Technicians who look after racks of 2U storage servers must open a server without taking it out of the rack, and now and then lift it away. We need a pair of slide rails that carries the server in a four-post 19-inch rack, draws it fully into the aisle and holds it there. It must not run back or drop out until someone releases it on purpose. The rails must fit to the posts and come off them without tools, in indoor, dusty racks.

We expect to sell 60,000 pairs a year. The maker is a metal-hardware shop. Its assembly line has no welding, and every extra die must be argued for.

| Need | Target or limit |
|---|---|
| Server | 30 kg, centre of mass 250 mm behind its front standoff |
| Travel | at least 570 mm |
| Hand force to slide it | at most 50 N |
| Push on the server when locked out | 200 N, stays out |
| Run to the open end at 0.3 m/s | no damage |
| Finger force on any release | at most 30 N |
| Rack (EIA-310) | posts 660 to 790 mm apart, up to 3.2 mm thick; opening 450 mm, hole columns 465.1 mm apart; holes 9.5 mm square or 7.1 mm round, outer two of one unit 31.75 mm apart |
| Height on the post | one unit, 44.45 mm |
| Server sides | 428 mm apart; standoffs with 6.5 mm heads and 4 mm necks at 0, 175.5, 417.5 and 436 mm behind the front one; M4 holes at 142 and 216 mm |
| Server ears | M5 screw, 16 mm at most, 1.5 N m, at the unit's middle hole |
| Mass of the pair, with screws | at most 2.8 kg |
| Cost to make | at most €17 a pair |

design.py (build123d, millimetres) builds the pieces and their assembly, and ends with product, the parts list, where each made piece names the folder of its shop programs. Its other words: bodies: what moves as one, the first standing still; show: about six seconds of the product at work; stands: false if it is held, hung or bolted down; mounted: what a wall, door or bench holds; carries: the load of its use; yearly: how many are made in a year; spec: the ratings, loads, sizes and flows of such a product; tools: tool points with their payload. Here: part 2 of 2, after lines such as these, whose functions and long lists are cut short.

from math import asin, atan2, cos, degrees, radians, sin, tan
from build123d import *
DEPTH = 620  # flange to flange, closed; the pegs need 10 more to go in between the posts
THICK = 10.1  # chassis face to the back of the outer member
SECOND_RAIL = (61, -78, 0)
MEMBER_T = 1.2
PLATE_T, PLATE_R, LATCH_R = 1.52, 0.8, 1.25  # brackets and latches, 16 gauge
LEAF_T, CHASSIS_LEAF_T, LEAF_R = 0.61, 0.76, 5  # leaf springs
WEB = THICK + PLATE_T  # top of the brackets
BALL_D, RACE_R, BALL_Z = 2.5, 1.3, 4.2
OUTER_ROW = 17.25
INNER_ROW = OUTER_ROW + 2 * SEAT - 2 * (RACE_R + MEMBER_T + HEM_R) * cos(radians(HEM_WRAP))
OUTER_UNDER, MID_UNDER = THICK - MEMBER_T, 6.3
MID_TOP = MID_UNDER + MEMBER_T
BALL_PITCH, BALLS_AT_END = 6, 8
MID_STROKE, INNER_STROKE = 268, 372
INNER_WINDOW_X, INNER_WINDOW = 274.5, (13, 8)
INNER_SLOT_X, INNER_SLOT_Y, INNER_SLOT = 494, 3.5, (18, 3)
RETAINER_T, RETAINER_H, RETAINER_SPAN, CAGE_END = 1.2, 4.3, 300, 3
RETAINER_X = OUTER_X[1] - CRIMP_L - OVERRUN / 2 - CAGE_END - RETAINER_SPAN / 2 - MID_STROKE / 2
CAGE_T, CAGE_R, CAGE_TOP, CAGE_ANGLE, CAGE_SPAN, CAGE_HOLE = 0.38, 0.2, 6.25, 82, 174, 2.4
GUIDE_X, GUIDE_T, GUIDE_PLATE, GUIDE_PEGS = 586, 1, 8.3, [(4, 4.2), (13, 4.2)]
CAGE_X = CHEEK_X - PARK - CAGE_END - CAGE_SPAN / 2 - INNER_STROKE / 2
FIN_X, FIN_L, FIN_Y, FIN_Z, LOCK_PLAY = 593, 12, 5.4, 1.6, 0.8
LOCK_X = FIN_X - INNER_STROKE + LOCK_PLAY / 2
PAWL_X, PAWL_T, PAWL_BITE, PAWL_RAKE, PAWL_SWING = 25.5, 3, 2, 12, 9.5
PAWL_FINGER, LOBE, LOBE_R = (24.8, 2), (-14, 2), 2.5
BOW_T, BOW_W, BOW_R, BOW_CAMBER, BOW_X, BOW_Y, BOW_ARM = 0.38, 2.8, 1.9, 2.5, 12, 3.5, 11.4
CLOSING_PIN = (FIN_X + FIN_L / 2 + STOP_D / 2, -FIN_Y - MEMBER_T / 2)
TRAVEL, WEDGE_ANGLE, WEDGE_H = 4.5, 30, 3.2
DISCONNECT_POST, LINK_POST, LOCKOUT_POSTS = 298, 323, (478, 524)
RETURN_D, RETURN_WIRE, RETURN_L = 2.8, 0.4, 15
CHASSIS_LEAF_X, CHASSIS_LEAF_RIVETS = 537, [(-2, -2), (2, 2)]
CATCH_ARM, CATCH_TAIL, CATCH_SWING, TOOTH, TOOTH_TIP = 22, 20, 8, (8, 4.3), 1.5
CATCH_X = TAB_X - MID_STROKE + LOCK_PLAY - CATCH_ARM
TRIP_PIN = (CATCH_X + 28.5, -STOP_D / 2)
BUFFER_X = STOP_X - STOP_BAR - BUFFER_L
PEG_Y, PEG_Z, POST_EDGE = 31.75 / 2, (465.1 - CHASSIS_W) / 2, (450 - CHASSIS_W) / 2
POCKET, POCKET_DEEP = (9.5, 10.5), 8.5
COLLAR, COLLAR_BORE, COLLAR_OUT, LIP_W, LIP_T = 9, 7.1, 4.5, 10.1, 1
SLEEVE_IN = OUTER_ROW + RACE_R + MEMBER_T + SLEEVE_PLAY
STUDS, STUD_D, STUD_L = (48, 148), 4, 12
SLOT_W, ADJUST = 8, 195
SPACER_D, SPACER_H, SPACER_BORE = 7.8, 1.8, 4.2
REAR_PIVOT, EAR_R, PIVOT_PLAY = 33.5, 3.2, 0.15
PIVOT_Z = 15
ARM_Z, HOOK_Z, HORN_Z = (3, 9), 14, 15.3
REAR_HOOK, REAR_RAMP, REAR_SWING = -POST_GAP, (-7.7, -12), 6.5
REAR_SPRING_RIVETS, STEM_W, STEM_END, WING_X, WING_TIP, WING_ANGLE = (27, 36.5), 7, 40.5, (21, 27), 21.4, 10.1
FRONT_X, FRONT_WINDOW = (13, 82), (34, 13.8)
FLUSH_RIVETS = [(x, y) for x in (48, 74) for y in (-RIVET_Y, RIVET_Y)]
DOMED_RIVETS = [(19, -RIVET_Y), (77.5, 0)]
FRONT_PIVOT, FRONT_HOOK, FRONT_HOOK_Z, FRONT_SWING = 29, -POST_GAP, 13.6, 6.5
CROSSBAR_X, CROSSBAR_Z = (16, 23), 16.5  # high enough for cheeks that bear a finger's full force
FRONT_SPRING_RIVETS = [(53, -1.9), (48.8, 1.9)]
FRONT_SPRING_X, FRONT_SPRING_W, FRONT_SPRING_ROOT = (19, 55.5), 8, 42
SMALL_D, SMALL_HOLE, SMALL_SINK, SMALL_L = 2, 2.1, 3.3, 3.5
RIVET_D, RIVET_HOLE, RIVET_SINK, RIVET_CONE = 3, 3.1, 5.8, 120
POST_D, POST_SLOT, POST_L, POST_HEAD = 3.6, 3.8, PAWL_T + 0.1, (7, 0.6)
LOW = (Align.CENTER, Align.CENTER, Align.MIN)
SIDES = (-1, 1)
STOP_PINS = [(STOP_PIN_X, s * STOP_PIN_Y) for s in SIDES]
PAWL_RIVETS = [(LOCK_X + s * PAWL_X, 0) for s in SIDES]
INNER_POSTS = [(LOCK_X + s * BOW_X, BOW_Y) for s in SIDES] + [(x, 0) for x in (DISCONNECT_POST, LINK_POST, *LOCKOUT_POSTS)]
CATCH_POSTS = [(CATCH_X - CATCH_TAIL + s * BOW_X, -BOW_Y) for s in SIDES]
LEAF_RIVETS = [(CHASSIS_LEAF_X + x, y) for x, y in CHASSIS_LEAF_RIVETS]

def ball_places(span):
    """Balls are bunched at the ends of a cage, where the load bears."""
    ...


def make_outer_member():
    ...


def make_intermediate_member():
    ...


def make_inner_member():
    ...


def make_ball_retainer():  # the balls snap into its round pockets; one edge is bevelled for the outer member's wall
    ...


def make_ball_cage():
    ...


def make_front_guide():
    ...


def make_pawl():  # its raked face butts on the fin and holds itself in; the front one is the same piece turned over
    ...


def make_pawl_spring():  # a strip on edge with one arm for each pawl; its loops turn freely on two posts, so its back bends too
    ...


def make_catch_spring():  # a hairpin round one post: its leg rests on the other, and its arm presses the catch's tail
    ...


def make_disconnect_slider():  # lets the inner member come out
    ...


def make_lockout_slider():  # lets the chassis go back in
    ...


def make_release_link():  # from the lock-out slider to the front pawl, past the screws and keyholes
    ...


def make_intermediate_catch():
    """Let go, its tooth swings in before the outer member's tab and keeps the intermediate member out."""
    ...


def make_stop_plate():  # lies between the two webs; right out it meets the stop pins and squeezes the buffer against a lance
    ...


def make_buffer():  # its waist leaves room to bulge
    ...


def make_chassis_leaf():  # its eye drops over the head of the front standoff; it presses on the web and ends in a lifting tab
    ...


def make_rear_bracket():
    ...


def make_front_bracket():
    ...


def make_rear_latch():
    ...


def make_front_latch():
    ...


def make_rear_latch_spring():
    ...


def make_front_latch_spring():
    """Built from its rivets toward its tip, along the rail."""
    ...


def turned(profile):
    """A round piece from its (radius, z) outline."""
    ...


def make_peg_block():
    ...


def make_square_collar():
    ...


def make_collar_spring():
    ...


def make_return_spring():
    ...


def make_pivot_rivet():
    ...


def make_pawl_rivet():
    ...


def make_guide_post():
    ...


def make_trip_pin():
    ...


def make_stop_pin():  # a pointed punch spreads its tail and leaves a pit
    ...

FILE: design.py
def make_spacer():  # taller than the bracket is thick, so the nut leaves it free
    return turned([(SPACER_BORE / 2, 0), (SPACER_D / 2, 0, 0.2), (SPACER_D / 2, SPACER_H, 0.2), (SPACER_BORE / 2, SPACER_H)])


def small_rivet(grip):
    """Countersunk rivet 2 x 3.5, as set; the head is flush with z = 0."""
    r, head = SMALL_D / 2, 1.6
    tail = grip + (SMALL_L - grip) * (r / head) ** 2
    return turned([(0, 0), (SMALL_SINK / 2, 0), (r, SMALL_SINK / 2 - r), (r, grip), (head, grip), (head, tail, 0.3), (0, tail)])


def make_leaf_rivet():
    return small_rivet(MEMBER_T + CHASSIS_LEAF_T)


def make_spring_rivet():
    return small_rivet(PLATE_T + LEAF_T)


def bracket_rivet(head):
    """Rivet 3 mm, as set, through the front bracket (top at z = 0) and the outer member."""
    r, grip = RIVET_D / 2, PLATE_T + MEMBER_T
    return turned(head + [(r, -grip), (2.1, -grip), (2.1, -grip - 0.6, 0.3), (0, -grip - 0.6)])


def make_flush_rivet():
    rim, slope = 2.3, tan(radians(90 - RIVET_CONE / 2))
    return bracket_rivet([(0, 0), (rim, 0, 0.15), (rim, (rim - RIVET_SINK / 2) * slope), (RIVET_D / 2, (RIVET_D - RIVET_SINK) / 2 * slope)])


def make_domed_rivet():
    return bracket_rivet([(0, 1), (2, 1, 2), (2.9, 0.2), (2.9, 0), (RIVET_D / 2, 0)])


def make_stud():  # self-clinching, M4; its flush head is not drawn
    return turned([(0, 0), (STUD_D / 2, 0), (STUD_D / 2, STUD_L - 0.48), (STUD_D / 2 - 0.45, STUD_L), (0, STUD_L)])


def make_flange_nut():  # the teeth under its flange bite the spacer and are not drawn
    with BuildPart() as part:
        with BuildSketch():
            RegularPolygon(3.5, 6, major_radius=False)
        extrude(amount=4.6)
        Cone(11.3, 3.3, 4.6, align=LOW, mode=Mode.INTERSECT)
        add(turned([(0, 0), (5, 0), (5, 0.8), (3.5, 1.5), (0, 1.5)]))
        Hole(STUD_D / 2)
    return part.part


def make_ball():
    with BuildPart() as part:
        Sphere(BALL_D / 2)
    return part.part


RAILS = [Location(), Location(SECOND_RAIL)]
FRONT = Location((DEPTH, 0, 0), (0, 0, 180))
ENDS = [rail * end for rail in RAILS for end in (Location(), FRONT)]
ON_FLANGE = Plane((PLATE_T, 0, PEG_Z), (0, 0, 1), (-1, 0, 0)).location
OVER = Rot(180, 0, 0)
RETURN_POSTS, RETURN_Z = (DISCONNECT_POST, LOCKOUT_POSTS[1]), MEMBER_T + POST_L / 2


def on_inner(places):
    return [Pos(x, y, MEMBER_T) * OVER for x, y in places]


def on_rails(piece, *places):
    return [rail * place * piece for rail in RAILS for place in places or [Location()]]


if __name__ == "__main__":
    block, collar, spring, pivot = make_peg_block(), make_square_collar(), make_collar_spring(), make_pivot_rivet()
    pivots = [Pos(REAR_PIVOT, s * SLEEVE_IN, PIVOT_Z) * Rot(s * 90, 0, 0) for s in SIDES]
    pivots += [FRONT * Pos(FRONT_PIVOT, s * FRONT_WINDOW[1] / 2, PIVOT_Z) * Rot(s * -90, 0, 0) for s in SIDES]
    balls = [Pos(RETAINER_X + x, s * OUTER_ROW, BALL_Z) for s in SIDES for x in ball_places(RETAINER_SPAN)]
    balls += [Pos(CAGE_X + x, s * INNER_ROW, BALL_Z) for s in SIDES for x in ball_places(CAGE_SPAN)]
    retainers = [Plane((RETAINER_X, s * OUTER_ROW, BALL_Z), (-s, 0, 0), (0, s, 0)).location for s in SIDES]
    pawls = [Pos(*PAWL_RIVETS[0], MEMBER_T), Pos(*PAWL_RIVETS[1], MEMBER_T + PAWL_T) * Rot(0, 180, 0)]
    returns = [Pos(x - POST_D / 2, 0, RETURN_Z) * Rot(0, -90, 0) for x in RETURN_POSTS]
    spring_rivets = [Pos(x, 0, THICK) for x in REAR_SPRING_RIVETS] + [FRONT * Pos(x, y, THICK) for x, y in FRONT_SPRING_RIVETS]
    assembly = Compound(children=[
        *on_rails(make_outer_member()),  # Outer member
        *on_rails(make_intermediate_member()),  # Intermediate member
        *on_rails(make_inner_member()),  # Inner member
        *on_rails(make_ball_retainer(), *retainers),  # Ball retainer
        *on_rails(make_ball_cage(), Pos(CAGE_X, 0, 0)),  # Ball cage
        *on_rails(make_ball(), *balls),  # Ball
        *on_rails(make_front_guide(), Pos(GUIDE_X, 0, MID_UNDER)),  # Front guide
        *on_rails(make_pawl(), *pawls),  # Pawl
        *on_rails(make_pawl_spring(), Pos(LOCK_X, 0, MEMBER_T)),  # Pawl spring
        *on_rails(make_pawl_rivet(), *on_inner(PAWL_RIVETS), Pos(CATCH_X, 0, MID_UNDER)),  # Pawl rivet
        *on_rails(make_guide_post(), *on_inner(INNER_POSTS), *[Pos(x, y, MID_UNDER) for x, y in CATCH_POSTS]),  # Guide post
        *on_rails(make_disconnect_slider(), Pos(0, 0, MEMBER_T)),  # Disconnect slider
        *on_rails(make_lockout_slider(), Pos(0, 0, MEMBER_T)),  # Lock-out slider
        *on_rails(make_release_link(), Pos(0, 0, MEMBER_T)),  # Release link
        *on_rails(make_return_spring(), *returns),  # Return spring
        *on_rails(make_trip_pin(), *on_inner([TRIP_PIN])),  # Trip pin
        *on_rails(make_trip_pin(), *on_inner([CLOSING_PIN])),  # Closing pin
        *on_rails(make_chassis_leaf(), Pos(CHASSIS_LEAF_X, 0, MEMBER_T)),  # Chassis leaf
        *on_rails(make_leaf_rivet(), *[Pos(x, y, 0) for x, y in LEAF_RIVETS]),  # Leaf rivet
        *on_rails(make_intermediate_catch(), Pos(CATCH_X, 0, MID_UNDER)),  # Intermediate catch
        *on_rails(make_catch_spring(), Pos(CATCH_X - CATCH_TAIL, 0, MID_UNDER) * OVER),  # Catch spring
        *on_rails(make_stop_plate(), Pos(BUFFER_X, 0, MID_TOP)),  # Stop plate
        *on_rails(make_buffer(), Pos(BUFFER_X, 0, MID_TOP)),  # Buffer
        *on_rails(make_stop_pin(), *[Pos(x, y, OUTER_UNDER) for x, y in STOP_PINS]),  # Stop pin
        *on_rails(make_rear_bracket()),  # Rear bracket
        *on_rails(make_stud(), *[Pos(x, 0, OUTER_UNDER) for x in STUDS]),  # Stud
        *on_rails(make_spacer(), *[Pos(x, 0, THICK) for x in STUDS]),  # Spacer
        *on_rails(make_flange_nut(), *[Pos(x, 0, THICK + SPACER_H) for x in STUDS]),  # Flange nut
        *on_rails(make_rear_latch()),  # Rear latch
        *on_rails(make_rear_latch_spring(), Pos(0, 0, WEB)),  # Rear latch spring
        *on_rails(make_front_bracket(), FRONT),  # Front bracket
        *on_rails(make_flush_rivet(), *[FRONT * Pos(x, y, WEB) for x, y in FLUSH_RIVETS]),  # Flush rivet
        *on_rails(make_domed_rivet(), *[FRONT * Pos(x, y, WEB) for x, y in DOMED_RIVETS]),  # Domed rivet
        *on_rails(make_front_latch(), FRONT),  # Front latch
        *on_rails(make_front_latch_spring(), Pos(DEPTH, 0, WEB)),  # Front latch spring

        *on_rails(make_spring_rivet(), *spring_rivets),  # Spring rivet
        *on_rails(pivot, *pivots),  # Pivot rivet
        *[end * ON_FLANGE * block for end in ENDS],  # Peg block
        *[end * ON_FLANGE * Pos(0, s * PEG_Y, -LIP_T) * collar for end in ENDS for s in SIDES],  # Square collar
        *[end * ON_FLANGE * Pos(0, s * PEG_Y, -POCKET_DEEP) * spring for end in ENDS for s in SIDES],  # Collar spring
    ])

def made(folder, material, finish="zinc steel", **more):
    return {"folder": folder, "material": material, "finish": finish, **more}


def rivet(name, grams):
    return {"bought": name, "material": "zinc steel", "finish": "zinc steel", "grams": grams, "set": True}


def rail(n):
    """Bodies, joins, joints and order of assembly of rail n."""
    def copies(piece, count):
        return [f"{piece}-{(n - 1) * count + i + 1}" for i in range(count)]

    def at(x, y, z):
        return list((RAILS[n - 1] * Pos(x, y, z)).position)

    def put(pieces, way, travel):
        return {"put": pieces, "from": way, "travel": travel}

    def slide(name, on, x, y, z, stroke, **more):
        return {"name": f"{name} {n}", "type": "slide", "on": on, "moves": f"{name} {n}", "at": at(x, y, z), "axis": [1, 0, 0], "range": stroke, **more}

    def hinge(name, on, x, z, axis, swing):
        return {"name": f"{name} {n}", "type": "hinge", "on": on, "moves": f"{name} {n}", "at": at(x, 0, z), "axis": axis, "range": [0, swing]}

    def stop(name, value, *pair):
        return {"joint": f"{name} {n}", "at": value, "between": list(pair)}

    def spring(copy, fixed, start, moving, end):
        return {"copy": copy, "from": [fixed, at(*start)], "to": [f"{moving} {n}", at(*end)]}

    outer, mid, inner, cage, guide, trip, closing, chassis_leaf, sleeve, loop, wings, bracket, hook, blade = (f"{piece}-{n}" for piece in (
        "Outer member", "Intermediate member", "Inner member", "Ball cage", "Front guide", "Trip pin", "Closing pin", "Chassis leaf",
        "Rear bracket", "Rear latch", "Rear latch spring", "Front bracket", "Front latch", "Front latch spring"))
    disconnect, lockout, link, pawl_spring, catch, catch_spring, plate, buffer = (f"{piece}-{n}" for piece in (
        "Disconnect slider", "Lock-out slider", "Release link", "Pawl spring", "Intermediate catch", "Catch spring", "Stop plate", "Buffer"))
    retainers, pawls, returns, stop_pins, leaf_rivets, studs, spacers, nuts, blocks = (copies(p, 2) for p in (
        "Ball retainer", "Pawl", "Return spring", "Stop pin", "Leaf rivet", "Stud", "Spacer", "Flange nut", "Peg block"))
    pivots, collars, coils, spring_rivets = (copies(p, 4) for p in ("Pivot rivet", "Square collar", "Collar spring", "Spring rivet"))
    axles, posts = copies("Pawl rivet", 3), copies("Guide post", 8)
    inner_pins, mid_pins = axles[:2] + posts[:6], axles[2:] + posts[6:]
    bracket_rivets = copies("Flush rivet", 4) + copies("Domed rivet", 2)
    row = 2 * BALLS_AT_END
    rows = [copies("Ball", 4 * row)[i * row:(i + 1) * row] for i in range(4)]
    up, down, fore, aft, left, right = [0, 0, 1], [0, 0, -1], [1, 0, 0], [-1, 0, 0], [0, 1, 0], [0, -1, 0]
    riveted = [(leaf_rivets, chassis_leaf, inner), (spring_rivets[:2], wings, sleeve), (spring_rivets[2:], blade, bracket),
               (bracket_rivets, bracket, outer), (stop_pins, outer), (mid_pins + [guide], mid), (inner_pins + [trip, closing], inner),
               (pivots[:2], sleeve), (pivots[2:], bracket), (blocks[:1], sleeve), (blocks[1:], bracket)]
    pegs = [(f"peg {i + 1} of rail", f"depth {n}" if i < 2 else "frame", 0 if i < 2 else DEPTH, 1 if i < 2 else -1, SIDES[i % 2] * PEG_Y) for i in range(4)]
    pawl_z, catch_z, catch_tail = MEMBER_T + PAWL_T / 2, MID_UNDER - PAWL_T / 2, CATCH_X - CATCH_TAIL
    return {
        "bodies": {
            f"depth {n}": [sleeve, wings, blocks[0], *pivots[:2], *spring_rivets[:2], *coils[:2]],
            f"intermediate {n}": [mid, guide, *mid_pins, catch_spring, plate, buffer],
            f"inner {n}": [inner, trip, closing, chassis_leaf, *leaf_rivets, *inner_pins, pawl_spring, *returns],
            f"near retainer {n}": retainers[:1] + rows[0],
            f"far retainer {n}": retainers[1:] + rows[1],
            f"cage {n}": [cage] + rows[2] + rows[3],
            f"catch {n}": [catch],
            f"rear pawl {n}": pawls[:1],
            f"front pawl {n}": pawls[1:],
            f"disconnect {n}": [disconnect],
            f"lock-out {n}": [lockout, link],
            f"rear latch {n}": [loop],
            f"front latch {n}": [hook],
            **{f"{peg[0]} {n}": [collar] for peg, collar in zip(pegs, collars)}},
        "joins": [[pin, piece, "stake"] for pins, *pieces in riveted for pin in pins for piece in pieces] + [[stud, outer, "press"] for stud in studs],
        "joints": [
            slide("depth", "frame", STUDS[1], 0, THICK, [-ADJUST, 0], holds_by="hand"),  # it runs free, and the rack's posts fix it
            slide("intermediate", "frame", RETAINER_X, 0, BALL_Z, [0, MID_STROKE], holds_by="hand"),
            slide("near retainer", "frame", RETAINER_X, -OUTER_ROW, BALL_Z, [0, MID_STROKE / 2]),
            slide("far retainer", "frame", RETAINER_X, OUTER_ROW, BALL_Z, [0, MID_STROKE / 2]),
            slide("inner", f"intermediate {n}", CAGE_X, 0, BALL_Z, [0, INNER_STROKE], holds_by="hand"),  # comes right out once the disconnect is pulled
            slide("cage", f"intermediate {n}", CAGE_X, 0, BALL_Z, [0, INNER_STROKE / 2]),
            slide("disconnect", f"inner {n}", INNER_WINDOW_X, 0, pawl_z, [0, TRAVEL]),
            slide("lock-out", f"inner {n}", INNER_SLOT_X, 0, pawl_z, [0, TRAVEL]),
            hinge("rear pawl", f"inner {n}", LOCK_X - PAWL_X, pawl_z, up, PAWL_SWING),
            hinge("front pawl", f"inner {n}", LOCK_X + PAWL_X, pawl_z, down, PAWL_SWING),
            hinge("catch", f"intermediate {n}", CATCH_X, catch_z, down, CATCH_SWING),
            hinge("rear latch", f"depth {n}", REAR_PIVOT, PIVOT_Z, right, REAR_SWING),
            hinge("front latch", "frame", DEPTH - FRONT_PIVOT, PIVOT_Z, left, FRONT_SWING),
            *[slide(name, on, x, way * y, PEG_Z, sorted([0, way * COLLAR_OUT])) for name, on, x, way, y in pegs]],
        "stops": [
            stop("depth", 0, sleeve, spacers[0]), stop("depth", -ADJUST, sleeve, spacers[1]),
            stop("intermediate", 0, mid, outer), stop("intermediate", MID_STROKE, plate, stop_pins[0]),
            stop("inner", 0, closing, mid), stop("inner", INNER_STROKE, pawls[0], mid),
            stop("disconnect", 0, disconnect, inner), stop("disconnect", TRAVEL, disconnect, inner),
            stop("lock-out", 0, lockout, inner), stop("lock-out", TRAVEL, lockout, inner),
            stop("rear latch", 0, loop, sleeve), stop("rear latch", REAR_SWING, loop, sleeve),
            stop("front latch", 0, hook, blocks[1]), stop("front latch", FRONT_SWING, hook, outer)],
        "couples": [  # the balls roll under the weight that they carry, so a cage goes half as far as its member
            {"follows": f"{name} {n}", "drive": f"{drive} {n}", "ratio": 0.5, "friction": True, "between": [balls[3], member]}
            for name, drive, member, balls in (
                ("near retainer", "intermediate", mid, rows[0]), ("far retainer", "intermediate", mid, rows[1]), ("cage", "inner", inner, rows[2]))],
        "followers": [
            {"joint": f"rear pawl {n}", "between": [pawls[0], disconnect], "toward": -1},
            {"joint": f"front pawl {n}", "between": [pawls[1], link, mid], "toward": -1},
            {"joint": f"catch {n}", "between": [catch, trip, outer], "toward": 1}],
        "bends": [[pawl_spring, pawl] for pawl in pawls],
        "springs": [
            spring(wings, f"depth {n}", (REAR_SPRING_RIVETS[0], 0, WEB), "rear latch", (sum(WING_X) / 2, WING_TIP, HORN_Z)),
            spring(blade, "frame", (DEPTH - FRONT_SPRING_ROOT, 0, WEB), "front latch", (DEPTH - FRONT_SPRING_X[0], 0, CROSSBAR_Z)),
            spring(catch_spring, f"intermediate {n}", (catch_tail - BOW_X, POST_D / 2 - BOW_Y, catch_z), "catch", (catch_tail + 1, 0, catch_z)),
            *[spring(pawl_spring, f"inner {n}", (LOCK_X, BOW_Y + BOW_R, pawl_z), name, (LOCK_X + s * 1.8, -PAWL_FINGER[1], pawl_z))
              for s, name in zip(SIDES, ("rear pawl", "front pawl"))],
            *[spring(coil, f"inner {n}", (x - POST_D / 2, 0, RETURN_Z), name, (x - POST_D / 2 - RETURN_L, 0, RETURN_Z))
              for coil, x, name in zip(returns, RETURN_POSTS, ("disconnect", "lock-out"))],
            *[spring(coil, on, (x + way * (PLATE_T + POCKET_DEEP), way * y, PEG_Z), name, (x + way * (PLATE_T + LIP_T), way * y, PEG_Z))
              for coil, (name, on, x, way, y) in zip(coils, pegs)]],
        "order": [
            {"group": f"front {n}", "steps": [
                {"put": [bracket]}, put(collars[2:], aft, 10), put(coils[2:], aft, 10), {"put": blocks[1:], "path": [[-18, 0, 0], [0, 0, 20]]},
                put([hook], down, 20), put(pivots[2:3], right, 5), put(pivots[3:], left, 5),
                put([blade], aft, 40), put(spring_rivets[2:], down, 10)]},
            {"group": f"rear {n}", "steps": [
                {"put": [sleeve]}, put(collars[:2], fore, 10), put(coils[:2], fore, 10), {"put": blocks[:1], "path": [[18, 0, 0], [0, 0, 20]]},
                put([loop], down, 30), put(pivots[:1], right, 10), put(pivots[1:2], left, 10),
                {"put": [wings], "path": [[-6, 0, 0], [0, 0, 20]]}, put(spring_rivets[:2], down, 10)]},
            {"group": f"disconnect {n}", "steps": [{"put": [disconnect]}, put(returns[:1], fore, 25)]},
            {"group": f"lock-out {n}", "steps": [{"put": [lockout]}, put(returns[1:], fore, 25)]},
            {"group": f"inner {n}", "steps": [
                {"put": [inner]}, put([trip, closing], up, 10), put([link], up, 10), put(pawls, up, 10), put([pawl_spring], up, 10),
                put([f"@disconnect {n}"], up, 10), put([f"@lock-out {n}"], up, 10), put(inner_pins, up, 10),
                put([chassis_leaf], up, 10), put(leaf_rivets, down, 10)]},
            {"group": f"cage {n}", "steps": [{"put": [cage]}, put(rows[2], right, 10), put(rows[3], left, 10)]},
            {"group": f"retainer {n}a", "steps": [{"put": retainers[:1]}, put(rows[0], right, 10)]},
            {"group": f"retainer {n}b", "steps": [{"put": retainers[1:]}, put(rows[1], left, 10)]},
            {"group": f"intermediate {n}", "steps": [
                {"put": [mid]}, put([catch], down, 15), put([catch_spring], down, 15), put(mid_pins, down, 15),
                put([f"@cage {n}"], fore, 420), put([guide], down, 15), put([plate], up, 10), put([buffer], up, 10),
                put([f"@retainer {n}a"], right, 10), put([f"@retainer {n}b"], left, 10)]},
            {"group": f"rail {n}", "steps": [  # the outer member's end tab is bent down before the rear bracket covers it
                {"put": [outer]}, put(stop_pins, down, 15), put([f"@front {n}"], fore, 90), put(bracket_rivets, up, 10),
                put([f"@intermediate {n}"], aft, 620), put([f"@rear {n}"], aft, 360),
                put(studs, down, 25), put(spacers, up, 15), put(nuts, up, 15), put([f"@inner {n}"], fore, 620)]},
            put([f"@rail {n}"], up, 40)],
    }


def both(value, *names):
    return {f"{name} {n}": value for name in names for n in (1, 2)}


STRONG, SHEET, WIRE = "structural steel S355", "steel DC01", "cold-heading steel C10C"
SPRING, LATCH_SPRING, COIL = "stainless spring steel 301", "spring steel", "stainless steel 304"
ACETAL, SINTERED = "acetal (POM)", "sintered steel"
SMALL_RIVET = "countersunk rivet 2 x 3.5, steel"
FIRST, SECOND = rail(1), rail(2)
product = {
    "name": "2U rack slide rail pair",
    "yearly": 60000,
    "pieces": {
        "Outer member": made("outer_member", STRONG, set=True),
        "Intermediate member": made("intermediate_member", STRONG, set=True),
        "Inner member": made("inner_member", STRONG),
        "Ball retainer": made("ball_retainer", "PA6", "white plastic", flexible=True),
        "Ball cage": made("ball_cage", SHEET),
        "Front guide": made("front_guide", ACETAL, "white plastic", set=True),
        "Pawl": made("pawl", SINTERED, "blackened steel"),
        "Pawl spring": made("pawl_spring", LATCH_SPRING, flexible=True),
        "Pawl rivet": made("pawl_rivet", WIRE, set=True),
        "Guide post": made("guide_post", WIRE, set=True),
        "Disconnect slider": made("disconnect_slider", ACETAL, "white plastic"),
        "Lock-out slider": made("lockout_slider", ACETAL, "#b4bce0 plastic"),
        "Release link": made("release_link", SHEET),
        "Return spring": made("return_spring", COIL, "stainless steel"),
        "Trip pin": made("trip_pin", WIRE, set=True),
        "Closing pin": made("trip_pin", WIRE, set=True),
        "Chassis leaf": made("chassis_leaf", SPRING, "stainless steel", flexible=True),
        "Intermediate catch": made("intermediate_catch", SINTERED, "blackened steel"),
        "Catch spring": made("catch_spring", LATCH_SPRING, flexible=True),
        "Stop plate": made("stop_plate", STRONG),
        "Buffer": made("buffer", "TPU", "black plastic"),
        "Stop pin": made("stop_pin", WIRE, set=True),
        "Rear bracket": made("rear_bracket", SHEET),
        "Spacer": made("spacer", WIRE),
        "Rear latch": made("rear_latch", STRONG),
        "Rear latch spring": made("rear_latch_spring", LATCH_SPRING, flexible=True),
        "Front bracket": made("front_bracket", SHEET),
        "Front latch": made("front_latch", STRONG),
        "Front latch spring": made("front_latch_spring", LATCH_SPRING, flexible=True),
        "Pivot rivet": made("pivot_rivet", WIRE, set=True),
        "Peg block": made("peg_block", "zinc", set=True),
        "Square collar": made("square_collar", "zinc"),
        "Collar spring": made("collar_spring", COIL, "stainless steel"),
        "Ball": {"bought": "BALL 2.5"},
        "Stud": {"bought": "STUD M4x12"},
        "Flange nut": {"bought": "serrated flange nut M4, class 8, zinc plated", "material": "steel, class 8", "finish": "zinc steel", "grams": 1.46,
                       "threads": [{"male": False, "d": 4, "pitch": 0.7, "from": [0, 0, 0], "to": [0, 0, 4.6]}]},
        "Leaf rivet": rivet(SMALL_RIVET, 0.1),
        "Spring rivet": rivet(SMALL_RIVET, 0.1),
        "Flush rivet": rivet("countersunk rivet 3 x 4, steel", 0.25),
        "Domed rivet": rivet("pan head rivet 3 x 4, steel", 0.35),
    },
    "bodies": {"frame": [], **FIRST["bodies"], **SECOND["bodies"]},
    **{key: FIRST[key] + SECOND[key] for key in FIRST if key != "bodies"},
    "spec": {
        "grams": 2480, "rated_kg": 35,
        "mates": [["Front bracket-1", "rack 19 rail"]],
        "swap": {"pull": [1, 0, 0], "grip": "Inner member-1", "release": "disconnect 1", "tools": False}},  # the hands hold the chassis on it
    "carries": [{"on": ["Inner member-1", "Inner member-2"], "newtons": 343, "way": [0, -1, 0]}],  # in the rack the rails stand on edge
    "stands": False,
    "mounted": ["Front bracket-1", "Front bracket-2", "Rear bracket-1", "Rear bracket-2"],
    "show": [
        {"move": both(-ADJUST, "depth"), "seconds": 0.8},
        {"move": {**both(REAR_SWING, "rear latch"), **both(FRONT_SWING, "front latch")}, "seconds": 0.4},
        {"move": both(0, "rear latch", "front latch"), "seconds": 0.3},
        {"move": both(MID_STROKE, "intermediate"), "seconds": 0.9},
        {"move": both(INNER_STROKE, "inner"), "seconds": 1},
        {"move": both(INNER_STROKE - LOCK_PLAY / 2, "inner"), "seconds": 0.1},
        {"move": both(TRAVEL, "disconnect"), "seconds": 0.3},
        {"move": both(0, "disconnect"), "seconds": 0.2},
        {"move": both(TRAVEL, "lock-out"), "seconds": 0.3},
        {"move": both(INNER_STROKE - 2 * PAWL_X, "inner"), "seconds": 0.3},
        {"move": both(0, "lock-out", "inner"), "seconds": 0.9},
        {"move": both(0, "intermediate", "depth"), "seconds": 1}],
}
